**Kick-off: replacement set for small hydro stations**

Owners of small river stations are asking us for a complete replacement for worn-out machines. We will offer a horizontal Francis turbine and generator set for one class of site: 47 m net head, and 1.1 m³/s that falls to half in the dry season.

What it has to do:
- Give at least 350 kW at 400 V, 50 Hz, and keep running at half flow.
- Start and hold its voltage with the grid dead.
- Run 8,000 hours a year with one visit a week.
- Stop the water by itself when the grid drops at full load. The penstock can't bear a stop quicker than 2.5 s, and the speed may rise by 60% at most. If the stop fails, the set must survive running away.
- Hold 8 bar of water hammer.
- Keep every turning part out of reach of a hand. People walk past it.
- Work in a damp house at up to 40 °C, to IP23.

What it has to fit:
- A door 2.3 m wide and 2.3 m high, a foundation 4.5 m long, and a 10 t crane. Site fitters are scarce, so it comes on one base.
- The penstock's DN600 PN10 flange, and the draft tube's DN450 PN6 flange, whose centre is 1,290 mm above the floor (EN 1092-1).
- The station's supplies: control oil at 100 and 25 bar, clean water, 24 V and 230 V. Power cables rise from the floor.

We plan 30 sets a year at a works cost of no more than EUR 150,000 each. We are a heavy fabrication and machine shop. At this number we can't pay for permanent moulds for large pieces.

## Design

**What the site gives**

I size the turbine for 1.08 m³/s. The water then carries 9.81 × 1.08 × 47 = 498 kW. With about 90% in the turbine that is 449 kW on the shaft, and I plan for 400 kW electric. The load cases are full load, a trip with the vanes closing, runaway at an estimated 1,900 rpm, and 8 bar in the case.

**Why 1,000 rpm**

On 50 Hz the sensible speeds are 750, 1,000 and 1,500 rpm. At 1,000 rpm a 440 mm runner has a rim speed of 23 m/s, which suits this head. Its 420 mm eye passes the water at 7.8 m/s.

At 1,500 rpm the same rim speed needs a runner two thirds as wide. The water would leave its eye at 17.5 m/s and carry off 15.6 m of the 47 m head. At 750 rpm the torque rises by a third, and the generator's weight with it. A flywheel there needs 1.8 times the inertia for the same stored energy. That costs money and eats the crane's margin, so I take 1,000 rpm, six poles and 4,290 N m.

**Keeping the water's thrust out of the generator**

The cheapest layout hangs the runner on the generator's shaft. But I reckon with 35 kN of thrust toward the outlet. Even if a 6322 ball bearing (203 kN) felt only 35 kN, its life would be (203/35)³ = 195 million turns, or 3,250 hours: less than five months.

So the turbine has its own shaft in two split pedestals with ring-oiled white-metal journals, 110 mm in diameter and 130 mm long. Eight tilting pads share the thrust at 35,000 N / 23,000 mm² = 1.5 MPa, each on a disc spring. They sit in the same housing as one journal, because a separate stand would use up most of the length left on the foundation. A disc and scraper feed them with oil, and water-cooled finned tubes cool the sump. A coupling with ten rubber-bushed pins drives the generator.

Seventeen 12 mm holes in the runner's crown and a balance pipe relieve the pressure behind it. Without them, full head on the crown's back could push with 0.46 MPa × π(220² − 60²) = 65 kN.

**Holding the speed after a trip**

The servomotor closes the vanes in 100 mm / 35 mm/s = 2.9 s. Meanwhile about 449 kW × 2.9 s / 2 = 650 kJ goes into the rotor. The generator's rotor and the small pieces have about 19 kg m², which would let the set reach runaway. A cast steel flywheel of 950 mm with a 150 mm wide rim adds 73 kg m². The rise is then √(1 + 650/504) − 1 = 51%.

A larger wheel would store more, but its rim already reaches 94 m/s at runaway, with a hoop stress near 7,850 × 94² = 70 MPa. Two oil-pressed brakes on the rim stop the wheel from low speed.

**A spiral case without a mould**

A cast case needs a large pattern and cores for a closed passage. I use 23 short cones of 10 mm S235 plate, cut, rolled and welded to two S355 stay rings with 12 cast vanes between them. At 8 bar the first cone has 25 MPa where it lands on the stay ring, and the stay vanes about 34 MPa.

The inlet passes under the shaft and ends 1,040 mm behind it, before the flange. Another 300 mm would no longer go through the door.

Two cast steel covers close the case, each with a spigot, an O-ring and 24 M16 bolts. They are cast from foam patterns, which need no permanent mould, and then turned.

**Vanes that follow the river**

Fixed vanes with a valve would waste head at half flow. Twelve stainless guide vanes turn through 33° instead, moved by one ring, links and levers. A bought 50/30 cylinder turns the ring with up to 19.6 kN in the closing direction.

A stick in one vane must not hold the other eleven open. Each lever therefore drives its vane through a pin with a 5 mm neck, which breaks at about 450 N m. The loose vane then meets a stop 4° past its normal travel, clear of the runner.

**Runner and shaft seal**

Crown, band and 17 blades are 316 stainless steel, welded together. It welds without preheating and doesn't rust, but it resists cavitation less well than a martensitic runner steel. Whether it cavitates must be worked out from the tailwater level, which the owner has yet to give. The crown sits on a 1:10 taper with two keys. Bronze labyrinth rings with 0.5 mm of gap can be replaced, as can the stainless sleeve under the packing. Packing drips, but a weekly visit should be enough to adjust it, and it costs less than a face seal of this size.

**A generator that wakes up alone**

An induction machine would be cheaper but can't hold a voltage with the grid dead. Slip rings would need brushes. I choose a brushless synchronous machine of 500 kVA, with an exciter and diodes on its shaft. Four magnets in the exciter's poles give the first voltage, and an auxiliary stator winding then feeds the regulator.

Each phase of the stator has three parallel paths, and each path carries 241 A in 49.5 mm², or 4.9 A/mm². Two shaft fans cool it. A strip heater keeps it dry at rest.

**One base, and how the pieces are made**

A cast bed over 3 m long would need a huge pattern. The base is a welded plate box, 190 mm high under its pads, with two box stands. It is stress-relieved, and its seats are milled afterwards. Plate is cut, and round pieces are turned from bar or tube. Housings are cast in iron from foam patterns or in sand. Laminations are laser-cut, because 30 sets don't pay for a punching die. Ball bearings, cylinder, diodes, seals, drain valve and sensors are bought.

**Order of assembly**

1. Weld and mill the base; weld and pressure-test the case.
2. Fit the cover on the bearings' side, the vanes and the linkage.
3. Set the pedestals, lower in the shaft with its flywheel, and close the bearings.
4. Slide the case over the shaft's end, and fit the runner and then the outlet cover. Centre the case by ground packers, then dowel it.
5. Fit brakes and guard.
6. Set down the finished generator, align it by shims, dowel it and insert the coupling pins.

**Check against the brief**

The six changes called for below are not yet in the model, and all six hold up its release.

- Output of 350 kW: to be tested; 400 kW is my estimate. Half flow: to be tested. Starting and holding the voltage on a dead grid: **missed**. With no grid nothing yet holds the speed, so the set needs a governor on its speed pickup. Whether the flywheel is heavy enough to keep it steady against the moving water in the penstock, and whether the station's oil and 24 V last without the grid, must still be checked.
- 8,000 hours with weekly visits: to be tested, above all the thrust pads and the packing.
- Stopping the water by itself: **missed**. The set has no governor, inlet valve or closing spring of its own, so the station must send the oil that shuts the vanes. It must get an oil accumulator for at least one full stroke, and a valve that shuts the vanes from it when the breaker trips, the set overspeeds, or the station's oil or 24 V fails.
- Stop no quicker than 2.5 s: 2.9 s, but only if the station limits the oil to 4.1 l/min. A flow regulator on the cylinder itself must set that pace, or a fault in the station could burst the penstock. To be tested.
- Speed rise of 60%: 51% estimated, to be tested. That leaves out the valve's delay and the water hammer's extra head. Both must be added from the penstock's data, and may call for a heavier flywheel. Runaway: to be tested, after a stress sum for the wheel's keyed bore and the generator's rotor.
- 8 bar: 25 MPa in the plate is low against the 235 MPa at which S235 yields, and 34 MPa is low for cast steel vanes, but bending at the stay rings and the throat is still to be calculated; to be proved in the pressure test.
- Turning parts out of reach: **missed**. The guard covers the flywheel's rim from above, front and back, but its sides are open in the middle: to a radius of 332 mm above the shaft's height, and 664 mm wide from there down to the stand, where the lower rim is bare. The coupling is bare too. The mesh has 11 mm openings only 25 mm from the rim, so a fingertip can touch it. The guard must enclose the whole wheel, with openings to ISO 13857, and the coupling and all other bare shaft need covers that leave the gland's nuts in reach.
- Door: met, 2,010 mm wide and about 2,040 mm high over the vent plug. Foundation: met, 3,975 mm.
- 10 t crane: the weight fits, by the estimate of 8,000 kg dry. But the base has no lifting points of its own, so slinging the whole set is to be tested. It must get four lugs, any two of them good for the whole weight on slanting slings; their places and the slings' slant have to be worked out. One base: met.
- Flanges and shaft height: met, DN600 PN10, DN450 PN6 and 1,290 mm.
- Supplies: met for oil (vanes 100 bar, brakes 25 bar), 24 V (sensors) and 230 V (heater). Power cables: met, they enter their box from below. Water: not shown; the packing takes 3 l/min at 3 bar, and the oil cooler's flow needs a sum.
- 40 °C and IP23: to be tested.
- EUR 150,000: not costed. The plate case and base, foam patterns, packing, and stainless steel mostly where water demands it all serve it.

Two more weak spots remain. The regulator bears a sustained short circuit for an estimated 3 s, so the station's protection must act sooner; we must ask the owner for its setting. And when a vane's pin breaks, the key on its stem is pressed beyond yield, so it must be inspected after a jam. Each stem must get a second key.

design.py (build123d, millimetres) builds the pieces and their assembly, and ends with product, the parts list, where each made piece names the folder of its shop programs. Its other words: bodies: what moves as one, the first standing still; joins: how the copies of a body hold; joints: a tree, each at 0 in the pose drawn; stops: copies that meet at the end of a range; loops: pins that close a linkage; springs: their two ends; order: each copy with the way it comes from, and how far; show: about six seconds of the product at work; stands: false if it is held, hung or bolted down; mounted: what a wall, door or bench holds; yearly: how many are made in a year; spec: the ratings, loads, sizes and flows of such a product; drives: what moves each axis; tools: tool points with their payload; harnesses: wires and cables with their ends, holds and runs, cut to length; fills: oil, gas, sand, potting or vacuum in a vessel, not drawn; tolerances: datums, sizes and fits that matter, by piece. Part 1 of 9:

FILE: design.py
"""Horizontal Francis turbine and generator set: 400 kW at 47 m and 1.08 m3/s, 1000 rpm, 400 V."""

import functools
import math

from build123d import *


# Stations along the shaft. Pieces round the shaft have their z along it, x toward the back and y up.
AXIS_Z = 1290
THRUST_X, FLYWHEEL_X, GUIDE_X, COUPLING_X, GENERATOR_X = 570, 1020, 1412, 1735, 2525
PRESS, SHRINK, SLIP, PUSH, DOWEL_FIT = 0.04, 0.09, 0.06, 0.03, 0.012  # on the diameter
DRAFT, CAST_STOCK = 1.5, 4  # of sand castings
EDGE_BREAK = 0.5  # on cut edges that a hand meets
LEAD_IN, SEAL_RING_T = (1.5, 5), 1.5  # rise and length of the cone that an O-ring goes over; copper rings under plugs and fittings

# Base
SOLE_T, WEB_T, RIB_T = 10, 15, 20
DECK_Z, DECK_T, PLATFORM_T, PAD_T = 190, 20, 30, 15
PLATFORM_X, PLATFORM_Y = 400, 930
BASE_END, BASE_Y, WEB_Y = 2930, 445, 215
SIDE_WEB_X, END_WEB_Y = 300, 830
NEAR_PAD_Y, FAR_PAD_Y = -430, 620
BASE_RIB_X = (615, 1245, 1925, 2495)
SIDE_RIB_Y = (-290, 290)
SLEEVE_X, SLEEVE_D, SLEEVE_WALL, POST_D, POST_WALL, ANCHOR_HOLE = 360, 48.3, 5, 76.1, 8, 33
PLATFORM_ANCHORS = [(-SLEEVE_X, 0), *((x, y) for x in (-SLEEVE_X, SLEEVE_X) for y in (-470, 470))]
LASHING_HOLES = [(x, -575) for x in (-370, 370)]  # M24, for the eye bolts that tie the set down in transport
DECK_ANCHORS = [(x, y) for x in (1050, 1430, 1810) for y in (-280, 280)]
POST_Y = 390
POST_ANCHORS = [(2190, y) for y in (-POST_Y, POST_Y)]
JACKS = [(2835, y) for y in (-POST_Y, POST_Y)]
PAD_Z = DECK_Z + PAD_T
WEB_H, PLATFORM_WEB_H = DECK_Z - DECK_T - SOLE_T, DECK_Z - PLATFORM_T - SOLE_T
WALL_Y = WEB_Y + WEB_T / 2

# Bearing stand
STAND_X0, STAND_X1, STAND_Y = 390, 1540, 330
STAND_Z, STAND_TOP_T, STAND_BELT_Z = 785, 40, 458
STAND_RIB_X = (466, 652, 1324, 1478)
THRUST_PAD_END, GUIDE_PAD_START = 742, 1270
WING_W, WING_Y = 310, 572
STAND_H = STAND_Z - STAND_TOP_T - DECK_Z

# Generator stand
PLINTH_X, PLINTH_L, PLINTH_RIB, END_BELT_W = 2510, 840, 230, 12
PLINTH_Z, PLINTH_TOP_T, PLINTH_PAD_T, PLINTH_PAD_W, PLINTH_BELT_Z = 838, 30, 20, 210, 486
SHIM_T, SHIM_SLOT = 2, 31  # nominal: the shims are chosen to line up the coupling
GENERATOR_Z = PLINTH_Z + SHIM_T
PLINTH_H = PLINTH_Z - PLINTH_PAD_T - PLINTH_TOP_T - DECK_Z
SETBACK = 5  # of ribs, from the edges of the plates that they carry
EARTH_X, EARTH_Z = PLINTH_X - PLINTH_RIB, DECK_Z - DECK_T / 2

# Spiral case
SEGMENTS, SEGMENT_ANGLE, SHELL_T, ROOT_GAP = 23, 15, 10, 0.2
SPIRAL_R, SPIRAL_TAPER = 256, 6.25  # outside radius of the first section, and its loss at each seam
SEAM_R = 405  # where the shell lands on the stay rings
INLET_Y, INLET_R, THROAT_Y = 1040, 305, 560
INLET_D, INLET_T, INLET_CIRCLE, INLET_HOLES, INLET_HOLE = 780, 36, 725, 20, 30  # EN 1092-1 DN600 PN10
GATE, RING_FACE = 55, 95  # half the height of the water passage, and of the stay ring
STAY_BORE_R, STAY_R = 335, 445
NOTCH_FLOOR = 420  # the throat's notch for the stay ring and the spiral's tail, which runs in as its tongue
NOTCH = [(0, -10, 5), (0, RING_FACE, 5), (104, RING_FACE, 0), (104, 106, 5), (162, 114, 1120), (301, 123.5, 570), (395, 108, 150), (461, 73.5, 140), (500, 26.5, 80), (500, -20, 5)]
STAY_VANES, STAY_VANE_R, STAY_VANE_ANGLE, STAY_FOIL = 12, 392, 33, (68, 76, 18, 12, 5)
INLET_DROP = SEAM_R + math.sqrt(SPIRAL_R**2 - RING_FACE**2)
PACKER_T, FOOT_T, LEG_T = 14, 25, 12  # the packers are ground to the height that centres the case on the runner
FOOT_Z = PAD_Z + PACKER_T + FOOT_T
NEAR_FOOT = (-340, 340, -915, -600)
FAR_FOOT = (-395, 395, 625, 925)
NEAR_BOLTS = [(x, y) for x in (-292, 292) for y in (-850, -670)]
FAR_BOLTS = [(x, y) for x in (-348, 348) for y in (700, 850)]
NEAR_DOWELS, FAR_DOWELS = [(x, -755) for x in (-312, 312)], [(x, 775) for x in (-368, 368)]
LEG_X, LEG_Y, LEG_BACK_Y, LEG_LEAN, LEG_FLARE = 231, -884, -622, 17, 10
SADDLE_X, SADDLE_Y = 280, (655, 895)
LUG_T, LUG_HOLE, LUG_R = 25, (620, 580), 75
NAMEPLATE, NAMEPLATE_SEGMENT, NAMEPLATE_SHARE = (188, 120), 6, 0.45
VENT_SEGMENT, GAUGE_Y, GAUGE_ANGLE, TAP_BOSS_D = 12, 850, 22.5, 40
TAP_BOSS_H, TAP_BOSS_THREAD, GAUGE_SHANK, GAUGE_SEAL = 25, 16.5, 17, (8, 14.8, 4.2)  # the gauge seals on the flat floor of its hole, as in EN 837-1
DRAIN_VALVE, DRAIN_Y, DRAIN_Z, DRAIN_D = (-325, -548), -115, 228, 21.3
VALVE_PITCH, VALVE_TURNS, VALVE_OUTLET, DRAIN_NIPPLE_L, DRAIN_HOLE = 2, 3, 11, 100, 25

# Covers
COVER_R, COVER_FACE, COVER_CIRCLE, COVER_BOLTS = 393, 123, 740, 24
COVER_SEAL_Z, COVER_CORD = 76, 5
END_GAP, SPIGOT_PLAY, COVER_DOWEL = 0.2, 0.3, (12, 50)  # the dowels bring the stems' bores of both covers in line
LABYRINTH_GAP, LABYRINTH_PLAY, LABYRINTH_T, LABYRINTH_SCREWS, LABYRINTH_GRIP = 0.5, 0.12, 18, 6, 33
OUTLET_FACE, OUTLET_R, OUTLET_D, OUTLET_CIRCLE, OUTLET_HOLES = 183, 222, 595, 550, 16  # EN 1092-1 DN450 PN6
CHAMBER_Z, BOX_SEAT_R, COVER_EYE_Z = 100, 80, 170

# Guide apparatus
VANES, VANE_R, VANE_START = 12, 280, 15
VANE_FOIL, VANE_SHUT = (72, 88, 28, 14, 3), 6.8
STEM_D, STUB_D, STUB_L, LEVER_SEAT_D, STEM_SEAL_Z = 30, 25, 26, 28, 86
INNER_BUSH_L, BUSH_FLANGE = 40, (42, 2)  # the stem's seal turns in the inner bush, whose flange keeps the vane's end off the head cover
STEM_BOSS_Z, LEVER_Z, LEVER_T, LEVER_L, LEVER_SHUT = 297.6, 298, 40, 105, 18  # the faced bosses keep the levers on their spigots
ARM_T, ARM_SPIGOT_D = 20, 44
OUTER_BUSH_Z = LEVER_Z - BUSH_FLANGE[1]
SHEAR_R, SHEAR_PIN_D, SHEAR_NECK = 55, (10, 12), (5, 2)  # the neck breaks at about 450 N m, 1.5 times a vane's share of the servomotor's full force
SHEAR_SCREW, SHEAR_GROOVE = (5, 8), (11, 6)  # a set screw in the arm's tip keeps the pin, by a groove behind its head
STOP_D, STOP_R, STOP_ANGLE, STOP_SPARE, HORN_R, HORN_W = 28, 50, 135, 4, 60, 16  # a vane whose pin has broken stops STOP_SPARE degrees past open or shut, clear of the runner
LINK_L, LINK_T, PIN_D, LINK_PLAY = 110, 20, 16, 0.3
RING_Z, RING_T, RING_SEAT_R, LINER_T, RING_R, RING_PIN_R, ARM_R = 245, 30, 328, 6, 405, 378, 640
RING_TOP = RING_Z + RING_T
LINER_FLANGE_R, LINER_PIN = 350, (6, 16)  # the pins' holes are reamed through liner and ring together, once the liner is shrunk in
RING_PLAY, LINER_GROOVE, RING_GREASE_WAY = 0.55, (6, 1.5), (8, 5)  # H8/d9 once the liner is shrunk in; four nipples feed the groove in its bore
KEEPERS, KEEPER_R, KEEPER_T, KEEPER_PITCH = 6, 310, 10, 36
SERVO_BORE, SERVO_ROD, SERVO_TUBE, SERVO_PIN, SERVO_FORK = 50, 30, 60, 25, 60
SERVO_CLOSED, SERVO_STROKE, SERVO_OUT = 321, 100, 40  # the vanes are shut with the rod right out
SERVO_NECK, SERVO_BASE, SERVO_PISTON, SERVO_GLAND = 37, 22, 40, 41
ROD_THREAD, ROD_NUT, CLEVIS_L, CLEVIS_DEPTH, ROD_SETTING = (24, 2), (36, 12), 63, 34, 4  # the rod is screwed in or out of its clevis until the vanes just meet, and locked
SERVO_FOOT, SERVO_LUG_H, SERVO_SEAT_T = (ARM_R, -(SERVO_CLOSED + SERVO_STROKE / 2)), 45, 20

# Runner
RUNNER_R, EYE_R, BAND_R, BAND_END, BLADES, BLADE_NOSE = 220, 210, 230, -135, 17, 2.5
HUB_BACK, HUB_FRONT, HUB_R, TAPER_D = 95, -5, 62, (90, 80)
RELIEF_HOLE, RELIEF_CIRCLE, RELIEF_START = 12, 200, 44  # one between each pair of blades: with the balance pipe, 3.6 times the area of the labyrinth's gap
RUNNER_WASHER, PULLER_CIRCLE, CONE_L, CONE_RECESS, LOCK_WASHER = (61, 100, 10), 104, 80, 22, (17, 25.4, 3.4)
# each row: radius, z and wrap angle at the crown, the same at the band, and the thickness
BLADE_ROWS = [((205, 55, 0), (219, -60, 0), 6), ((175, 54, 6), (211, -72, 4), 10), ((143, 50, 15), (208, -88, 12), 9), ((112, 40, 27), (210, -107, 23), 7), ((82, 20, 42), (212, -125, 36), 4)]

# Shaft seal and its pipes
SLEEVE_R, SLEEVE_END, PACKING, PACKING_Z = 60, 300, 12, 135
SLEEVE_SEAL_Z, SLEEVE_SCREW = 122, (8, 12)
BOX_R, BOX_END, BOX_FLANGE_T, BOX_CIRCLE, GLAND_CIRCLE = 105, 215, 18, 246, 178
GLAND_Z, GLAND_T, GLAND_R = 228, 16, 102
BALANCE_R, BALANCE_D, LEAK_Y, LEAK_D = 190, 33.7, 175, 16
PIPE_FLANGE_T, PIPE_FLANGE_PITCH = 12, 70
DRAIN_BLOCK, DRAIN_BLOCK_AT, BALANCE_H, LEAK_H, LEAK_FALL = (240, 70, 40), (350, 560), 65, 178, 15  # both pipes end on it, at these heights over the deck
LANTERN_Z = PACKING_Z + 2.5 * PACKING
FLUSH_END = 320  # here the plant's filtered sealing water comes in, 3 l/min at 3 bar
TRAY_Z, TRAY_T, TRAY_BOLT_ANGLE, WEIR_T, WEIR_DROP, LEAK_DROP = (188, 275), 2, 70, 12, 77, 93

# Turbine shaft, flywheel, coupling
SHAFT_TIP, SEAL_SEAT_D, JOURNAL_D, SHAFT_D, FLYWHEEL_SEAT_D, COUPLING_SEAT_D = -35, 100, 110, 125, 120, 100
FLYWHEEL_R, RIM_R, RIM_W, FLYWHEEL_WEB, FLYWHEEL_HUB_R, FLYWHEEL_HUB_W = 475, 350, 150, 36, 122, 160
THROWER_X, THROWER_L, THROWER_R, THROWER_SEAT_D = 416, 46, 105, 107
SPEED_WHEEL_X, SPEED_WHEEL_T, SPEED_WHEEL_R, SPEED_SEAT_D = 1270, 15, 85, 112
WHEEL_COVER_R, WHEEL_COVER_SCREW = (61, 88, 102), (94, -12)
COUPLING_R, COUPLING_T, COUPLING_L, COUPLING_GAP, COUPLING_CIRCLE, COUPLING_PINS = 147, 72, 198, 4, 230, 10
BUFFER_D, BUFFER_L, COUPLING_PIN_D = 44, 56, 24
# DIN 6885 keys: width, height, length, depth in the shaft
RUNNER_KEY, FLYWHEEL_KEY, COUPLING_KEY = (22, 14, 90, 9), (32, 18, 140, 11), (28, 16, 160, 10)
LEVER_KEY, ROTOR_KEY, FAN_KEY, EXCITER_KEY = (8, 7, 36, 4), (36, 20, 360, 12), (20, 12, 50, 7.5), (20, 12, 70, 7.5)

# Pedestals: half length, half width, radius of the cap and of its crown under the lid, foot bolts and cap bolts along the shaft, height of the cap bolts' seats,
# middle of the shells, middle and half length of the lid, its height, place of the cable clip, oil level
THRUST = dict(x=THRUST_X, half=142, wide=175, cap=174, crown=188, foot=123, bolt=92, seat=58, shell=26, lid=-42, lid_half=68, top=204, clip=110, oil=-106)
GUIDE = dict(x=GUIDE_X, half=100, wide=150, cap=149, crown=149, foot=86, bolt=58, seat=40, shell=0, lid=0, lid_half=82, top=156, clip=-50, oil=-130)
CENTRE_H = AXIS_Z - STAND_Z - PAD_T
HOUSING_WALL, SUMP_FLOOR, PEDESTAL_FOOT_Y, PEDESTAL_FOOT_T, PEDESTAL_BOLT_Y, PEDESTAL_BOSS_H, CAP_BOSS_DEPTH = 16, -375, 322, 28, 280, 82, 88
DOWEL_BOSS_H, CAP_DOWEL_SEAT, CAP_DOWEL_DEPTH, CAP_SPOT_FACE, SKIRT_DROP, SKIRT_STEP = 22, 44, 22, 36, 292, 4
JOURNAL_PLAY, SHELL_R, SHELL_L, SHELL_LIP, STOP_PIN_Z = 0.16, 80, 130, 10, 35
OIL_RING_R, OIL_RING_T, OIL_RING_W, OIL_SLOT, OIL_SLOT_FLOOR, OIL_POCKET = 110, 8, 20, 22, 16, (100, 12)
OIL_SLOT_FALL, LOWER_POCKET, UPPER_POCKET = 15, 10, 22  # the slot's floors fall toward the journal, into the pockets that spread the oil
COLLAR_R, COLLAR_T, THRUST_PLAY, THRUST_PADS, THRUST_PAD_T, THRUST_PAD_R, CARRIER_R = 120, 38, 0.2, 8, 22, 118, 135
PAD_PIVOT, PAD_SPRING, PAD_SPRING_H = (93, -5), (40, 20.4, 2.25), 3  # each pad tilts on a disc spring under its centre of pressure, and gives 0.3 under its share of the thrust
PAD_SCREW, PAD_THREAD, PAD_LIFT, PAD_PROBE_HOLE = (8, 16), (6, 11), 1, 7.5  # a shoulder screw keeps it loosely on the carrier
THRUST_PAD_TAPER, THRUST_PAD_LAND, THRUST_PAD_GAP = 0.07, -15, 18  # the taper, in degrees, runs from the land to the edge at which the oil comes in
SHROUD_R, SHROUD_LAP, SHROUD_GAP, FEED_HOLE, PIN_HOLE = 130, 6, 0.25, 20, 10.5  # the carriers close round collar and shaft, so that the pads run in a full chamber
COLLAR_Z = THRUST["shell"] - SHELL_L / 2 - THRUST_PLAY - COLLAR_T
CARRIER_Z = (HOUSING_WALL - THRUST["half"], COLLAR_Z - THRUST_PLAY - THRUST_PAD_T)
FELT_R, FELT_W = 68, 8
PROBE_SEAT, PROBE_DROP, PROBE_Z, PROBE_L, PROBE_HOLE, OIL_DRAIN = 172, 40, -23, 125, 6.2, -358
PAD_PROBE_SEAT, PAD_PROBE_DROP, PAD_PROBE_DEPTH, PROBE_SPOT_FACE = 210, 58, 8, 10
OIL_DISC_R, OIL_DISC_W, OIL_DISC_LIP, OIL_DISC_CIRCLE = 150, 36, 6, 216
SCRAPER_Z, SCRAPER_L, SCRAPER_W, SCRAPER_GAP, SCRAPER_POCKET, SCRAPER_CORNER = -66, 66, 26, 0.3, (62, 25, 23), 6.5
SCRAPER_SHIM, LID_SPACER = 1, (9, 15)  # the lid seats on steel rings in its gasket; the shim is chosen, to 0.05, from the depth between the cap's face and the disc
OIL_TUBE_Z, OIL_TUBE = -88, (16, 1, 90)
LID_W, LID_T = 120, 10
HATCH = (118, 66, 10)  # under the lids
COOLER_DROP, COOLER_Z, COOLER_SEAT, COOLER_CIRCLE, COOLER_PORTS = 262, 62, 211, 136, 55
GASKET_SHEET, GASKET_T = 1.2, 1  # as cut, and squeezed
COOLER_PLATE_T, COOLER_COVER_T, COOLER_TUBE_D, COOLER_TUBE_PITCH = 15, 28, 12, 28
COOLER_PLATE_D, COOLER_COVER_D, COOLER_BOSS_H = 176, 162, 6
COOLER_HOLE, COOLER_REACH, COOLER_TUBE_WALL = 116, 320, 1
FINS, FIN_D, FIN_T, FIN_PITCH = 66, 112, 0.3, 4  # 1.2 m2

# Brakes: their z points at the flywheel's rim, from its face
BRAKE_Y, BRAKE_H, BRAKE_GAP, BRAKE_BORE, BRAKE_ROD = -180, 112, 4, 50, 25
BRAKE_BACK, BRAKE_FRONT, BRAKE_FLOOR, BRAKE_PISTON, BRAKE_SQUARE, BRAKE_COVER_T, BRAKE_BASE_T = -150, -25, -45, 37, 76, 12, 40
SHOE_D, SHOE_T, LINING_T, BRAKE_TAIL, BRAKE_PORT_Z, BRAKE_GROOVE = 60, 14, 6, 17, BRAKE_BACK + 13, (28, 32, 2.3)
BRAKE_MOUTH, BRAKE_SPOT_FACE = (53, 21, 30), 20  # the bore is wider than the seal until past the ports, then leads it in at this angle
BRAKE_SPRING, BRAKE_VENT = dict(wire=4, outer=40, active_coils=6, free_length=90), 3
MANIFOLD, MANIFOLD_AT, MANIFOLD_PITCH, MANIFOLD_WAY, HOSE_D, HOSE_END_L = (130, 110, 40), (770, 597), 32, (10, 24), 13, 45

# Flywheel guard
GUARD_R, GUARD_W, HOOD_T, GUARD_FRAME_T, GUARD_OPEN_R, GUARD_BAR, GUARD_RAIL = 555, 214, 3, 5, 332, 26, -225
GUARD_DROP = AXIS_Z - STAND_Z
GUARD_FOOT_Y, GUARD_FOOT_W, GUARD_FOOT_T = 442, 36, 6
MESH_T, MESH_HOLE, MESH_PITCH, MESH_LAP = 1.5, 11, 13, 8

# Generator frame and shields
FRAME_R, FRAME_Y, FRAME_HALF, FRAME_END_T, FRAME_T, FRAME_BORE_R, CREASE = 420, 405, 285, 25, 10, 350, 15
GENERATOR_H, GENERATOR_FOOT, FOOT_RELIEF = AXIS_Z - GENERATOR_Z, (770, 130, 48), 340
GENERATOR_BOLT_X, GENERATOR_BOLT_Y, FRAME_STUD = 340, 355, (-375, -240)
FOOT_DOWELS = [(-360, -45), (360, -45)]  # from the middle of a foot, toward the shaft
FOOT_JACKS = [(-GENERATOR_BOLT_X, 47), (GENERATOR_BOLT_X, 47)]  # M16: screws here lift the foot off its shims
FRAME_DROP, FRAME_IN = GENERATOR_H - GENERATOR_FOOT[2], FRAME_HALF - FRAME_END_T
CORE_BARS, CORE_BAR_W, FRAME_LUG_Z = (90, 210, 270, 330), 60, 211  # no bar stands at a side wall, along which the air goes down to the outlets
CORE_SHOULDER_R, CORE_SCREW_R, CORE_SCREW_SINK = 315, 328, 4
CORE_KEY = (28, 16, 320, 10)  # one in each bar: they bear a short circuit's 40 kN m at 20 MPa
FLOOR_SLOT, FLOOR_SLOTS, FLOOR_SLOT_PITCH, FLOOR_SLOT_Y, PLINTH_VENT = (8, 180), 34, 14, 130, (380, 200)  # the air leaves downward too
SHIELD_R, SHIELD_T, SHIELD_CIRCLE, SHIELD_BOLTS, SHIELD_H, SHIELD_WALL, SHIELD_HUB = 395, 22, 748, 6, 230, 14, 164
SHIELD_ROOT_R, SHIELD_NOSE_R = 351, 349
WINDOWS, WINDOW_R, WINDOW_ANGLE, SCREEN_LAP = (30, 150, 270), (206, 310), 86, 16
REAR_KNEE_Z, REAR_NOSE_R, REAR_WINDOW_R = 135, 292, (206, 271)  # the rear shield tapers toward the exciter
CAP_R, CAP_T, CAP_DOME_R, CAP_CIRCLE, CAP_BOLTS = 187, 12, 134, 316, 4
BALL_BORE, BALL_OD, BALL_W, BALL_Z = 110, 240, 50, 172  # bearing 6322
BALL_PLAY, BALL_TRAVEL, BALL_FLOAT = 0.2, 2, 3.5  # the spring holds the rear bearing on its outer cap; the drive end's outer ring floats 2 inward and 3.5 on the spring's side
GREASE_R, GREASE_ANGLE, GREASE_WAY, RELIEF_R, REAR_CAP_T = 160, 78, 10, 100, 22  # grease goes through the hub to the inner cap, and back between the balls
WAVE_SPRING, WAVES, WAVE_FREE, WAVE_WORKING = (220, 239.5, 0.8), 10, 6, 4  # it works at 4, once both bearings' end play is taken up
BAFFLE_Z, BAFFLE_T, BAFFLE_R, BAFFLE_CIRCLE = 124, 3, (205, 334), 624
LOUVRE, LOUVRE_ROWS, LOUVRE_PITCH, LOUVRE_X = (190, 11, 7), 13, 15, (-110, 110)
LOUVRE_PANEL, LOUVRE_DROP = (490, 214, 1.5), 292
COWL, COWL_Z, COWL_HOLE, COWL_PITCH = (80, 90, 60), 730, 8, (14, 4)  # on the exciter's cover; the holes under it lie in rows so many mm and degrees apart

# Generator's active parts
CORE_L, CORE_R, BORE_R, AIR_GAP, PRESS_RING_T, LAMINATION_T = 440, 345, 245, 3, 10, 0.5
PACKETS, DUCT, SPACERS, SPACER, CLEATS, CLEAT = 4, 12, 9, (90, 6), 8, (4, 20)  # the air from between the poles leaves by radial ducts, between bonded packets
PACKET_L, CLEAT_R = (CORE_L + DUCT) / PACKETS - DUCT, CORE_R - CLEAT[0] - 0.5
SLOT_LINER_T, SLOT_LINER_CUFF, POLE_SLEEVE_T, POLE_FLANGE_T, COIL_END_ROOM = 0.4, 12, 1, 2, 6
SLOTS, SLOT_W, SLOT_DEPTH, OVERHANG, WEDGE, WEDGE_R = 63, 13.5, 54, 145, (2, 16), BORE_R + 3  # 3.5 slots a pole and phase keep the slots' ripple out of the voltage; the coils span 9
COIL_STRAIGHT, COIL_FLARE = 25, 18  # the coils leave the slots straight, and their ends spread outward
AUX_R, AUX_SECTION, AUX_SLOTS, AUX_END = BORE_R + SLOT_DEPTH - 3, (2.6, 11), (5, 9), (4, 12)  # the auxiliary coils, one a pair of poles, span 4 slots: the third harmonic feeds them in a short circuit
POLES, POLE_W, SHOE_W, POLE_ROOT, POLE_STEP, POLE_NECK, POLE_COIL_W = 6, 100, 184, 137, 160, 208, (26, 34)  # the coils are built wider above the step
DAMPER_D, DAMPER_R, DAMPER_STEP, DAMPER_BARS, DAMPER_T, BRACE_L, BRACE_Z = 10, 230, 9, 4, 5, 60, 110
COIL_ROD_D, COIL_ROD_PITCH = 16, 68
ROTOR_SEAT_D, FAN_SEAT_D, FAN_Z, FAN_R, FAN_HUB_L, FAN_W, FAN_BLADES, FAN_HOLE = 150, 135, 300, 241, 60, 100, 11, 50
EXCITER_Z, EXCITER_L, EXCITER_R, EXCITER_BORE_R, EXCITER_GAP, EXCITER_SEAT_D = 780, 80, 180, 120, 1, 70
EXCITER_POLES, EXCITER_POLE_W, EXCITER_SLOTS, EXCITER_SLOT, SLOT_MOUTH, BANDING = 8, 36, 24, (12, 29), (3, 3), (2, 18)
SLOT_ROOM = 1  # from the armature's wires to the flanks and lips of its slots, for the epoxy lining and the varnish
RECTIFIER_Z, RECTIFIER_SEAT_D, RECTIFIER_T, SINK_T, DIODE_R, SHAFT_END = 890, 60, 10, 12, 105, 950
LEAD_MOUTH, LEAD_BORE, LEAD_HOLE, LEAD_Z = (36, 360), 30, 22, 284
EXCITER_COVER_R, EXCITER_COVER_T, EXCITER_COVER_PLAY, EXCITER_COVER_END, EXCITER_FLANGE_T = 200, 2, 0.4, 1050, 20
# windings: conductors in a slot or turns on a pole, wire, wires in hand, paths in parallel, current
STATOR_WINDING = dict(slots=SLOTS, turns=6, wire=1.5, strands=28, paths=3, amps=722)
ARMATURE_WINDING = dict(slots=EXCITER_SLOTS, turns=14, wire=1.5, strands=5, amps=49)
POLE_WINDING, EXCITER_WINDING = dict(turns=124, wire=[5.6, 2.36], amps=60), dict(turns=270, wire=1.12, amps=4)  # 7400 ampere-turns a main pole at full load
AUX_WINDING = dict(slots=POLES, turns=5, wire=1.5, amps=4)
AUX_VOLTS, EXCITER_OHMS = 98, 14  # 30 conductors at 5.8 V and a pitch factor of 0.56: rectified, 1.5 times the 56 V that the field takes at full load
EXCITER_MAGNET = (4, 10)  # one in the face of each north pole: they give a tenth of the voltage, from which the regulator starts
EXCITER_SEAT = FRAME_HALF + SHIELD_H + REAR_CAP_T

# Terminal box and regulator hood
BOX_Z, BOX_W, BOX_FRONT, BOX_LOW, BOX_HIGH, BOX_T, ROOF_SLOPE = 33, 345, -517, -175, 170, 3, 30
HOOD_W, HOOD_FOOT, HOOD_TOP, HOOD_SLOPE = 200, -434, 335, 67
BAR_PITCH, BAR_SECTION, BAR_LOW, BAR_HIGH, POST_H, BAR_POST_Y = 75, (40, 10), -68, 90, 50, 33
COMB, COMB_GROOVE, TAP, TAP_TAB, DROOP_CT = (290, 36, 8), 4, (18, 30, 32), 1.5, (44, 20)
BAR_H = POST_H + COMB[2] - COMB_GROOVE
GLAND_HOLE, GLAND_STAGGER, CONTROL_HOLE, CONTROL_AT = 32.3, (12, 19), 20.3, (-345, 300)  # gland holes M32 and M20
BOARD, BOARD_HOLES, BOARD_STANDOFF, FUSE_PEG = (160, 76, 1.6), (148, 64), 10, (-66, 6.75)
THERMAL_PAD, THERMAL_PAD_AT = (60, 50, 11), (-32, 12)  # under the regulator's bridge and switch, before the board squeezes it
JUNCTION, JUNCTION_AT, AUXILIARY_AT, JUNCTION_WALL, TERMINALS, RAIL_L = (220, 150, 80), (990, 640), (110, -90), 3, (15, 12), 160
HEATER, HEATER_Y, HEATER_LIFT, HEATER_FOOT_T, HEATER_CLIPS_AT, FLOOR_T = (300, 40, 12), 250, 20, 2, [(8, -315), (8, -245)], 6
WINDING_PROBE, WINDING_PROBE_ANGLES = (3, 10, 80), (60, 40, 20)  # one on a coil of each phase

# Leads, cables and hoses
STATOR_LEAD_D, ARMATURE_LEAD_D, REGULATOR_LEAD_D, POLE_LINK_D, SENSOR_CABLE_D = 18.5, 5.5, 7, 7, 5.2
LUG_PALM, LUG_BARREL, LUG_L, LUG_SPLAY, LEAD_WASHER = (31, 5), 21, 62, 10, (13, 29, 3)
LEAD_WINDOW, LEAD_WINDOW_L, LEAD_R, LEAD_START, LEAD_STEP = (147, 162), 310, 371, 99, 5
LEAD_RAIL_D, LEAD_RAIL_R, LEAD_RAIL_ANGLE = 12, 387, 143
BOX_RAIL_AT, BOX_RAIL_L = (-387, 184), BOX_W - 2 * BOX_T
TIE_RAIL_AT, TIE_RAIL_L = (250, 490), STAND_RIB_X[2] - STAND_RIB_X[1] - RIB_T
BAFFLE_TIES, TIE_HOLE_D, TIE_HOLE_PITCH = ((275, 140), (220, 135)), 5, 12  # radius and angle of each
FIELD_HOLE_D, FIELD_HOLE_ANGLE, GROMMET_D, GROMMET_X, DISC_LEAD_R, SINK_END = 14, 135, 20, -360, 72.5, 62
CLIP_REACH, CLIP_T, CLIP_DROP, TWIN_D = 13, 1.6, 240, 9
TOP_CLIPS, WALL_CLIPS, WALL_CLIP_Z = [(835, 310), (1179, 310), (1249, 60), (1249, 310)], (868, 1143, 1198, 692), 620
EDGE_CLIPS = (480, 620)
HOSE_CLAMP, HOSE_CLAMP_PITCH, HOSE_CLAMP_Y = (42, 30, 33), 26, 260

# Standard threads: pitch; hexagon across flats, head and nut height; washers
PITCH = {3: 0.5, 4: 0.7, 5: 0.8, 6: 1, 8: 1.25, 10: 1.5, 12: 1.75, 16: 2, 20: 2.5, 24: 3, 30: 3.5}
CLEAR = {3: 3.4, 4: 4.5, 5: 5.5, 6: 6.6, 8: 9, 10: 11, 12: 13.5, 16: 17.5, 20: 22, 24: 26, 30: 33}
HEXAGON = {6: (10, 4, 5.2), 8: (13, 5.3, 6.8), 10: (16, 6.4, 8.4), 12: (18, 7.5, 10.8), 16: (24, 10, 14.8), 24: (36, 15, 21.5), 30: (46, 18.7, 25.6)}
WASHER = {12: (13, 24, 2.5), 16: (17, 30, 3), 24: (25, 44, 4), 30: (31, 56, 4)}
CIRCLIP = {25: (23.9, 1.3, 1.2, 31), 70: (67, 2.65, 2.5, 80), 110: (105.5, 2.7, 2.5, 119), 135: (129.5, 2.7, 2.5, 146)}  # DIN 471 and MA 4016: groove and its width, thickness, outside
G14, G38, G12, G1 = 13.157, 16.662, 20.955, 33.249  # ISO 228 pipe threads
PITCH |= {G14: 1.337, G38: 1.337, G12: 1.814, G1: 2.309}
SEAL_RING = {G14: (13.5, 18), G38: (17, 21), G12: (21, 26)}  # DIN 7603


# Features

UP, DOWN = (Align.CENTER, Align.CENTER, Align.MIN), (Align.CENTER, Align.CENTER, Align.MAX)
CUT = Mode.SUBTRACT
FLIP = Rot(0, 180, 0)
SIDES = (-1, 1)


def sin(angle):
    return math.sin(math.radians(angle))


def cos(angle):
    return math.cos(math.radians(angle))


def tan(angle):
    return math.tan(math.radians(angle))


def polar(r, angle):
    return r * cos(angle), r * sin(angle)


def facing(point, normal, x_dir=None):
    return Location(Plane(point, x_dir=x_dir, z_dir=normal))


def turns(count, start=0):
    return [Rot(0, 0, start + k * 360 / count) for k in range(count)]


def circle_of(d, count, z, start=0):
    return [turn * Pos(d / 2, 0, z) for turn in turns(count, start)]


def grid(dx, dy, z=0):
    return [Pos(i * dx / 2, j * dy / 2, z) for i in SIDES for j in SIDES]


def level(points, z):
    return [Pos(x, y, z) for x, y in points]


def raised(places, by):
    return [place * Pos(0, 0, by) for place in places]


def within(frames, places):
    return [frame * place for frame in frames for place in places]


def rectangle(x0, x1, y0, y1, r=0):
    return [(x0, y0, r), (x1, y0, r), (x1, y1, r), (x0, y1, r)]


def centred(w, h, r=0):
    return rectangle(-w / 2, w / 2, -h / 2, h / 2, r)


def outline(corners):
    """A sketch through corners (x, y) or (x, y, radius)."""
    with BuildSketch(mode=Mode.PRIVATE) as sketch:
        Polygon(*(corner[:2] for corner in corners), align=None)
        for x, y, r in (corner for corner in corners if corner[2:] and corner[2]):
            fillet(sketch.vertices().sort_by_distance((x, y, 0))[0], r)
    return sketch.sketch


def sector(r0, r1, angle, margin=0, corner=0):
    """A piece of a ring about +x, whose straight sides lie margin outside the angle."""
    apex = -margin / sin(angle / 2)
    x, y = polar(3 * r1, angle / 2)
    with BuildSketch(mode=Mode.PRIVATE) as sketch:
        Circle(r1)
        Circle(r0, mode=CUT)
        Polygon((-apex, 0), (-apex - x, y), (-apex - x, -y), align=None, mode=Mode.INTERSECT)
        if corner:
            fillet(sketch.vertices(), corner)
    return Rot(0, 0, 180) * sketch.sketch


def folded(path, t, r):
    """The section of a sheet that lies to the left of path, with bends of inside radius r."""
    ways = [(Vector(b) - Vector(a)).normalized() for a, b in zip(path, path[1:])]
    near, far = [], []
    for point, a, b in zip(path, ways[:1] + ways, ways + ways[-1:]):
        shift, turn = Vector(-a.Y - b.Y, a.X + b.X) * (t / (1 + a.dot(b))), a.cross(b).Z
        radii = (0, 0) if abs(turn) < 1e-9 else (r + t, r) if turn > 0 else (r, r + t)
        near.append((*point, radii[0]))
        far.append((point[0] + shift.X, point[1] + shift.Y, radii[1]))
    return outline(near + far[::-1])


def prism(shape, z0, z1, at=(Pos(),), mode=Mode.ADD):
    sketch = outline(shape) if isinstance(shape, list) else shape
    solid = extrude(Pos(0, 0, z0) * sketch, z1 - z0, dir=(0, 0, 1), mode=Mode.PRIVATE)
    with Locations(*at):
        add(solid, mode=mode)


def turned(profile, mode=Mode.ADD):
    return revolve(Plane.XZ * outline(profile), Axis.Z, mode=mode)


def drafted(corners, half, at=Pos()):
    """A block that tapers both ways from the parting plane of its mould."""
    return extrude(at * outline(corners), half, both=True, taper=DRAFT)


def circlip_groove(d, z, way):
    turned(rectangle(CIRCLIP[d][0] / 2, d, *sorted((z, z + way * CIRCLIP[d][1]))), CUT)


def stepped(start, steps, edge=1):
    """A shaft's profile from (diameter, end) of each step, with chamfered shoulders."""
    profile, radii = [(0, start)], [0, *(d / 2 for d, _ in steps), 0]
    for k, (d, end) in enumerate(steps):
        r = d / 2
        for z, way, other in ((start, 1, radii[k]), (end, -1, radii[k + 2])):
            c = min(edge, (r - other) / 2)
            profile += [(r - c, z), (r, z + way * c)][::way] if c > 0.2 else [(r, z)]
        start = end
    return [*profile, (0, start)]


def boss(d, height, at):
    with Locations(*at):
        Cylinder(d / 2, abs(height), align=UP if height > 0 else DOWN)


def drill(d, depth, at):
    with Locations(*at):
        Cylinder(d / 2, depth, align=DOWN, mode=CUT)


def drill_size(d):
    return round(d + 1e-6, 1) if d <= 13 else round(2 * d + 1e-6) / 2


def tap(d, depth, at):
    """Blind threads, with the core hole two pitches deeper."""
    drill(d, depth, at)
    drill(drill_size(d - PITCH[d]), depth + 2 * PITCH[d], at)


def countersink(d, at):
    with Locations(*at):
        CounterSinkHole(CLEAR[d] / 2, 1.12 * d, counter_sink_angle=90)  # ISO 10642


def key_seat(key, at):
    with BuildSketch(mode=Mode.PRIVATE) as slot:
        SlotOverall(key[2], key[0])
    prism(slot.sketch, 0, key[1] + 5, [at], CUT)


def keyway_top(key, d):
    return d / 2 - key[3] + key[1] + 0.4


def keyway(key, d, z0, z1, count=1):
    prism(rectangle(-key[0] / 2, key[0] / 2, 0, keyway_top(key, d)), z0, z1, turns(count), CUT)


def key_place(key, d, z):
    return facing((0, d / 2 - key[3], z), (0, 1, 0), (0, 0, 1))


def plate(shape, t, holes=(), windows=()):
    """A flat plate on z = 0; holes: (diameter, points)."""
    with BuildPart() as part:
        prism(shape, 0, t)
        for window in windows:
            prism(window, 0, t, mode=CUT)
        for d, points in holes:
            drill(d, t, level(points, t))
    return part.part


def rim_edges(part, *heights):
    """The outline of a plate at these heights."""
    return [edge for z in heights for edge in part.faces().filter_by(Plane.XY).filter_by_position(Axis.Z, z - 0.1, z + 0.1)[0].outer_wire().edges()]


def break_rims(part, *rims):
    """rims: radius and height of turned edges."""
    circles = part.edges().filter_by(GeomType.CIRCLE)
    chamfer([edge for edge in circles for r, z in rims if abs(edge.radius - r) + abs(edge.arc_center.Z - z) < 0.01], EDGE_BREAK)


def ring(r0, r1, z0, z1):
    with BuildPart() as part:
        turned(rectangle(r0, r1, z0, z1))
    return part.part


def pipe(points, d, wall, radius):
    with BuildPart() as part:
        with BuildLine() as path:
            FilletPolyline(*points, radius=radius)
        with BuildSketch(Plane(points[0], z_dir=Vector(points[1]) - Vector(points[0]))):
            Circle(d / 2)
            Circle(d / 2 - wall, mode=CUT)
        sweep(path=path.wire())
    return part.part


def perforated(shape, places, holes=()):
    """A sheet with a square hole at each place."""
    wires = [Wire.make_polygon([(place * Pos(x, y)).position for x, y, _ in centred(MESH_HOLE, MESH_HOLE)]) for place in places]
    wires += [Wire.make_circle(d / 2, Plane((x, y, 0))) for d, points in holes for x, y in points]
    with BuildPart() as part:
        extrude(Face(shape.face().outer_wire(), wires), MESH_T, dir=(0, 0, 1), clean=False)
    return part.part


def curved_rows(r0, r1, angle, margin=0):
    """Places for the holes that fill a sector."""
    places, rows = [], round((r1 - r0) / MESH_PITCH)
    for row in range(rows):
        r = (r0 + r1) / 2 + (row - (rows - 1) / 2) * MESH_PITCH
        span = angle + 2 * math.degrees(math.asin(margin / r))
        count = int(math.radians(span) * (r - MESH_HOLE / 2) / MESH_PITCH)
        places += [Rot(0, 0, span * ((k + 0.5) / count - 0.5)) * Pos(r, 0) for k in range(count)]
    return places


def spots(places):
    return [(place.position.X, place.position.Y) for place in places]


def on_axis(x):
    return facing((x, 0, AXIS_Z), (1, 0, 0), (0, 1, 0))


def lengthwise(x, y, z, t):
    """Stands a plate of thickness t along the shaft, about y."""
    return facing((x, y + t / 2, z), (0, -1, 0), (1, 0, 0))


def crosswise(x, y, z, t, side=1):
    """Stands a plate of thickness t across the shaft, about x."""
    return facing((x - side * t / 2, y, z), (side, 0, 0), (0, side, 0))


CASE, FLYWHEEL, GENERATOR = on_axis(0), on_axis(FLYWHEEL_X), on_axis(GENERATOR_X)
UPRIGHT = facing((0, 0, 0), (0, 1, 0), (0, 0, 1))  # in a piece round the shaft: x along the shaft, y toward the back, z up


# Base and stands: one weldment, stress-relieved; the pads are milled and tapped after welding, and the edges of sole, decks and tops are broken

GENERATOR_BOLTS = [(GENERATOR_X + i * GENERATOR_BOLT_X, j * GENERATOR_BOLT_Y) for i in SIDES for j in SIDES]
GUARD_FEET = [(FLYWHEEL_X + i * (GUARD_W + GUARD_FOOT_W) / 2, j * GUARD_FOOT_Y) for i in SIDES for j in SIDES]
BRAKES = [facing((FLYWHEEL_X - side * RIM_W / 2, BRAKE_Y, STAND_Z + BRAKE_H), (side, 0, 0), (0, side, 0)) for side in (1, -1)]
BRAKE_BOLTS = within([UPRIGHT * Pos((BRAKE_BACK + BRAKE_FRONT) / 2, 0, BRAKE_BASE_T - BRAKE_H)], grid(90, 102, -13))
JUNCTION_BOX = facing((JUNCTION_AT[0], WALL_Y, JUNCTION_AT[1]), (0, 1, 0), (-1, 0, 0))
JUNCTION_SCREWS = grid(JUNCTION[0] - 60, JUNCTION[1] - 40, JUNCTION_WALL)
JUNCTION_HOLES = [(JUNCTION_AT[0] - STAND_X0 + x, JUNCTION_AT[1] - DECK_Z + y) for x, y in spots(JUNCTION_SCREWS)]
MANIFOLD_SEAT = facing((MANIFOLD_AT[0], WALL_Y, MANIFOLD_AT[1]), (0, 1, 0), (-1, 0, 0))
MANIFOLD_SCREWS = [Pos(side * (MANIFOLD[0] / 2 - 11), 11, MANIFOLD[2]) for side in SIDES]
CLIP_HOLES = [(x - STAND_X0, WALL_CLIP_Z - DECK_Z) for x in WALL_CLIPS]
EDGE_CLIP_SEATS = [facing((x, STAND_Y, STAND_Z - STAND_TOP_T / 2), (0, 1, 0), (0, 0, -1)) for x in EDGE_CLIPS]
HOSE_CLAMPS = [Pos(FLYWHEEL_X + side * (RIM_W / 2 - BRAKE_PORT_Z), HOSE_CLAMP_Y) for side in SIDES]
CLAMP_SCREWS = [Pos(side * HOSE_CLAMP_PITCH / 2, 0) for side in SIDES]
CLAMP_FEET = TOP_CLIPS + spots(within(HOSE_CLAMPS, CLAMP_SCREWS))
MANIFOLD_HOLES = [(MANIFOLD_AT[0] - STAND_X0 + x, MANIFOLD_AT[1] - DECK_Z + y) for x, y in spots(MANIFOLD_SCREWS)]
BRAKE_FEET, PLINTH_HOLES = spots(within(BRAKES, BRAKE_BOLTS)), [(x - PLINTH_X, y) for x, y in GENERATOR_BOLTS]
PLINTH_DOWELS = [(GENERATOR_X - PLINTH_X + x, GENERATOR_BOLT_Y - y) for x, y in FOOT_DOWELS]
EARTH = facing((EARTH_X, -BASE_Y, EARTH_Z), (0, -1, 0), (1, 0, 0))


def foot_bolts(size):
    return [(size["x"] + i * size["foot"], j * PEDESTAL_BOLT_Y) for i in SIDES for j in SIDES]


def foot_dowels(size):
    return [(size["x"], side * (PEDESTAL_BOLT_Y + 18)) for side in SIDES]


def make_sole_plate():
    half = [(-PLATFORM_X, PLATFORM_Y), (PLATFORM_X, PLATFORM_Y), (PLATFORM_X, BASE_Y), (BASE_END + 15, BASE_Y)]
    bays = zip(BASE_RIB_X, (*BASE_RIB_X[1:], BASE_END))
    grout = [centred(2 * SIDE_WEB_X - 100, 2 * END_WEB_Y - 100, 40), *(rectangle(a + 60, b - 60, 50 - WEB_Y, WEB_Y - 50, 40) for a, b in bays)]
    with BuildPart() as sole:
        add(plate(half + [(x, -y) for x, y in half[::-1]], SOLE_T, [(ANCHOR_HOLE, PLATFORM_ANCHORS + DECK_ANCHORS + POST_ANCHORS + JACKS)], grout))
        chamfer(rim_edges(sole, SOLE_T), EDGE_BREAK)
    return sole.part


def make_base_web():
    start = SIDE_WEB_X + WEB_T / 2 - PLATFORM_X
    length = BASE_END - PLATFORM_X - SETBACK
    return plate([(start, 0), (length, 0), (length, WEB_H), (0, WEB_H), (0, PLATFORM_WEB_H), (start, PLATFORM_WEB_H)], WEB_T)


def make_cross_web():
    return plate(rectangle(WEB_T / 2 - WEB_Y, WEB_Y - WEB_T / 2, 0, WEB_H), WEB_T, [(80, [(0, WEB_H / 2)])])


def make_base_rib():
    return plate(rectangle(0, BASE_Y - WALL_Y - SETBACK, 0, WEB_H), WEB_T)


def make_platform_side_web():
    return plate(rectangle(WEB_T / 2 - END_WEB_Y, END_WEB_Y - WEB_T / 2, 0, PLATFORM_WEB_H), WEB_T)


def make_platform_end_web():
    return plate(rectangle(3 * SETBACK - PLATFORM_X, PLATFORM_X - 3 * SETBACK, 0, PLATFORM_WEB_H), WEB_T)


def make_platform_rib():
    return plate(rectangle(0, PLATFORM_Y - END_WEB_Y - WEB_T / 2 - SETBACK, 0, PLATFORM_WEB_H), RIB_T)


def make_platform_sleeve():
    return ring(SLEEVE_D / 2 - SLEEVE_WALL, SLEEVE_D / 2, 0, PLATFORM_WEB_H)


def make_anchor_sleeve():
    return ring(SLEEVE_D / 2 - SLEEVE_WALL, SLEEVE_D / 2, 0, WEB_H)


def make_base_post():
    return ring(POST_D / 2 - POST_WALL, POST_D / 2, 0, WEB_H)


def make_platform_deck():
    holes = [(ANCHOR_HOLE, PLATFORM_ANCHORS), (30, NEAR_BOLTS + FAR_BOLTS), (24, LASHING_HOLES), (DRAIN_HOLE, [DRAIN_VALVE])]
    with BuildPart() as deck:
        add(plate(centred(2 * PLATFORM_X, 2 * PLATFORM_Y), PLATFORM_T, holes, [rectangle(-60, 240, -380, 380, 60)]))  # grouting hatch
        chamfer(rim_edges(deck, 0, PLATFORM_T), EDGE_BREAK)
    return deck.part


def make_deck():
    with BuildPart() as deck:
        prism(rectangle(PLATFORM_X, BASE_END, -BASE_Y, BASE_Y), 0, DECK_T)
        chamfer([edge for edge in rim_edges(deck, 0, DECK_T) if edge.center().X > PLATFORM_X + 1], EDGE_BREAK)
        for x, length in ((FLYWHEEL_X, 480), (PLINTH_X, 640)):  # under the stands
            prism(centred(length, 300, 50), 0, DECK_T, [Pos(x, 0)], CUT)
        drill(ANCHOR_HOLE, DECK_T, level(DECK_ANCHORS + POST_ANCHORS, DECK_T))
        drill(20, DECK_T, level(JACKS, DECK_T))
        tap(10, 24, [Pos(0, 0, DECK_T - DECK_Z) * EARTH])
    return deck.part


def make_near_pad():
    anchors = [(x, y) for x, y in PLATFORM_ANCHORS if y < NEAR_PAD_Y]
    return plate(rectangle(-PLATFORM_X, PLATFORM_X, -PLATFORM_Y, NEAR_PAD_Y), PAD_T, [(ANCHOR_HOLE, anchors), (30, NEAR_BOLTS), (24, LASHING_HOLES), (16, NEAR_DOWELS), (DRAIN_HOLE, [DRAIN_VALVE])])


def make_far_pad():
    return plate(rectangle(-PLATFORM_X, PLATFORM_X, FAR_PAD_Y, PLATFORM_Y), PAD_T, [(30, FAR_BOLTS), (16, FAR_DOWELS)])


def slotted_rib(depth, height, belt):
    """Rib and belt are halved into each other."""
    return plate(rectangle(0, depth, 0, height), RIB_T, windows=[rectangle(depth / 2, depth, belt, belt + RIB_T + 0.5)])


def slotted_belt(x0, x1, depth, ribs):
    return plate(rectangle(x0, x1, 0, depth), RIB_T, windows=[rectangle(x - RIB_T / 2 - 0.25, x + RIB_T / 2 + 0.25, 0, (depth - SETBACK) / 2) for x in ribs])

def make_stand_front_wall():
    return plate(rectangle(0, STAND_X1 - STAND_X0, 0, STAND_H), WEB_T)


def make_stand_back_wall():
    return plate(rectangle(0, STAND_X1 - STAND_X0, 0, STAND_H), WEB_T, [(6, JUNCTION_HOLES + CLIP_HOLES), (8, MANIFOLD_HOLES)])


def make_stand_cross_wall():
    return plate(rectangle(WEB_T / 2 - WEB_Y, WEB_Y - WEB_T / 2, 0, STAND_H), WEB_T)


def make_stand_rib():
    return slotted_rib(STAND_Y - WALL_Y - SETBACK, STAND_H, STAND_BELT_Z - DECK_Z)


def make_stand_belt():
    return slotted_belt(0, STAND_X1 - STAND_X0, STAND_Y - WALL_Y, [x - STAND_X0 for x in STAND_RIB_X])


def make_tie_rail():  # the sensors' cables are tied to it under the junction box
    return round_plate(LEAD_RAIL_D, TIE_RAIL_L, [])


def make_stand_top():
    a, b = FLYWHEEL_X - WING_W / 2, FLYWHEEL_X + WING_W / 2
    half = [(STAND_X0, STAND_Y), (a, STAND_Y), (a, WING_Y), (b, WING_Y), (b, STAND_Y), (STAND_X1, STAND_Y)]
    holes = [(24, foot_bolts(THRUST) + foot_bolts(GUIDE)), (12, BRAKE_FEET), (10, GUARD_FEET), (6, CLAMP_FEET)]
    with BuildPart() as top:
        add(plate(half + [(x, -y) for x, y in half[::-1]], STAND_TOP_T, holes))
        chamfer(rim_edges(top, 0, STAND_TOP_T), EDGE_BREAK)
        tap(6, 12, within([Pos(0, 0, STAND_TOP_T - STAND_Z)], EDGE_CLIP_SEATS))
    return top.part


def make_thrust_pedestal_pad():
    return plate(rectangle(STAND_X0, THRUST_PAD_END, -STAND_Y, STAND_Y), PAD_T, [(CLEAR[24], foot_bolts(THRUST)), (16, foot_dowels(THRUST))])


def make_guide_pedestal_pad():
    return plate(rectangle(GUIDE_PAD_START, STAND_X1, -STAND_Y, STAND_Y), PAD_T, [(CLEAR[24], foot_bolts(GUIDE)), (16, foot_dowels(GUIDE))])


def make_plinth_end():
    return plate(rectangle(SETBACK - BASE_Y, BASE_Y - SETBACK, 0, PLINTH_H), RIB_T)


def make_plinth_wall():
    return plate(rectangle(RIB_T - PLINTH_L / 2, PLINTH_L / 2 - RIB_T, 0, PLINTH_H), WEB_T)


def make_plinth_back_wall():  # the generator's air leaves by its window
    vent = Pos(0, (PLINTH_BELT_Z + RIB_T - DECK_Z + PLINTH_H) / 2) * outline(centred(*PLINTH_VENT, 40))
    return plate(rectangle(RIB_T - PLINTH_L / 2, PLINTH_L / 2 - RIB_T, 0, PLINTH_H), WEB_T, windows=[vent])


def make_plinth_rib():
    return slotted_rib(BASE_Y - WALL_Y - SETBACK, PLINTH_H, PLINTH_BELT_Z - DECK_Z)


def make_plinth_belt():
    return slotted_belt(RIB_T - PLINTH_L / 2, PLINTH_L / 2 - RIB_T, BASE_Y - WALL_Y, (-PLINTH_RIB, PLINTH_RIB))


def make_plinth_end_belt():
    return plate(centred(END_BELT_W, 2 * BASE_Y), RIB_T)


def make_plinth_top():
    with BuildPart() as top:
        add(plate(centred(PLINTH_L + 2 * SETBACK, 2 * BASE_Y), PLINTH_TOP_T, [(30, PLINTH_HOLES)], [centred(600, 340, 50)]))
        chamfer(rim_edges(top, 0, PLINTH_TOP_T), EDGE_BREAK)
    return top.part


def make_plinth_pad():
    bolts = [(x, y) for x, y in PLINTH_HOLES if y > 0]
    return plate(rectangle(-PLINTH_L / 2 - SETBACK, PLINTH_L / 2 + SETBACK, BASE_Y - PLINTH_PAD_W, BASE_Y), PLINTH_PAD_T, [(CLEAR[30], bolts), (16, PLINTH_DOWELS)])


def make_earth_bar():
    return plate(rectangle(-15, 15, SOLE_T - EARTH_Z, 120), 5, [(CLEAR[10], [(0, 0)]), (CLEAR[12], [(0, 40 - EARTH_Z)])])


# Spiral case: mitred cones, each pair touching one sphere, welded to two stay rings


@functools.cache
def section_at(k):
    """Middle and outside radius at seam k; -1 is the throat's end and -2 the inlet."""
    if k < 0:
        y = THROAT_Y if k == -1 else INLET_Y
        return Vector(y, -INLET_DROP), SPIRAL_R + (INLET_R - SPIRAL_R) * y / INLET_Y
    r = SPIRAL_R - k * SPIRAL_TAPER
    return Vector(polar(SEAM_R + math.sqrt(r**2 - RING_FACE**2), -90 - k * SEGMENT_ANGLE)), r


@functools.cache
def cone_axis(k):
    """Direction, length and half angle of the cone from seam k to the next."""
    (a, ra), (b, rb) = section_at(k), section_at(k + 1)
    return (b - a).normalized(), (b - a).length, math.degrees(math.asin((ra - rb) / (b - a).length))


@functools.cache
def mitre(k):
    middle, r = section_at(k)
    if not 0 <= k < SEGMENTS:
        return Plane(middle, z_dir=cone_axis(min(k, SEGMENTS - 1))[0])
    (a, _, slant_a), (b, _, slant_b) = cone_axis(k - 1), cone_axis(k)
    normal = a / cos(slant_a) + b / cos(slant_b)
    return Plane(middle + normal * (r * (tan(slant_a) + tan(slant_b)) / normal.length**2), z_dir=normal)


def long_cone(k, wall=0, mode=Mode.ADD):
    (middle, r), (way, length, slant), spare = section_at(k), cone_axis(k), 80
    r = (r - wall) / cos(slant)
    with Locations(facing(middle - way * spare, way, (way.Y, -way.X, 0))):
        Cone(r + spare * tan(slant), r - (length + spare) * tan(slant), length + 2 * spare, align=UP, mode=mode)


@functools.cache
def cone(k, wall=0):
    with BuildPart(mode=Mode.PRIVATE) as part:
        long_cone(k, wall)
        split(bisect_by=mitre(k), keep=Keep.TOP)
        split(bisect_by=mitre(k + 1), keep=Keep.BOTTOM)
    return part.part


def on_shell(k, share=0.5, round_by=0):
    """A place on the outside of cone k: z points out, y downstream; round_by is counted from the spiral's outer ridge."""
    (a, ra), (b, rb), (way, _, slant) = section_at(k), section_at(k + 1), cone_axis(k)
    out = Vector(-way.Y, way.X) * cos(round_by) + Vector(0, 0, sin(round_by))
    normal = out * cos(slant) + way * sin(slant)
    return facing(a + (b - a) * share + normal * (ra + (rb - ra) * share), normal, way.cross(out))
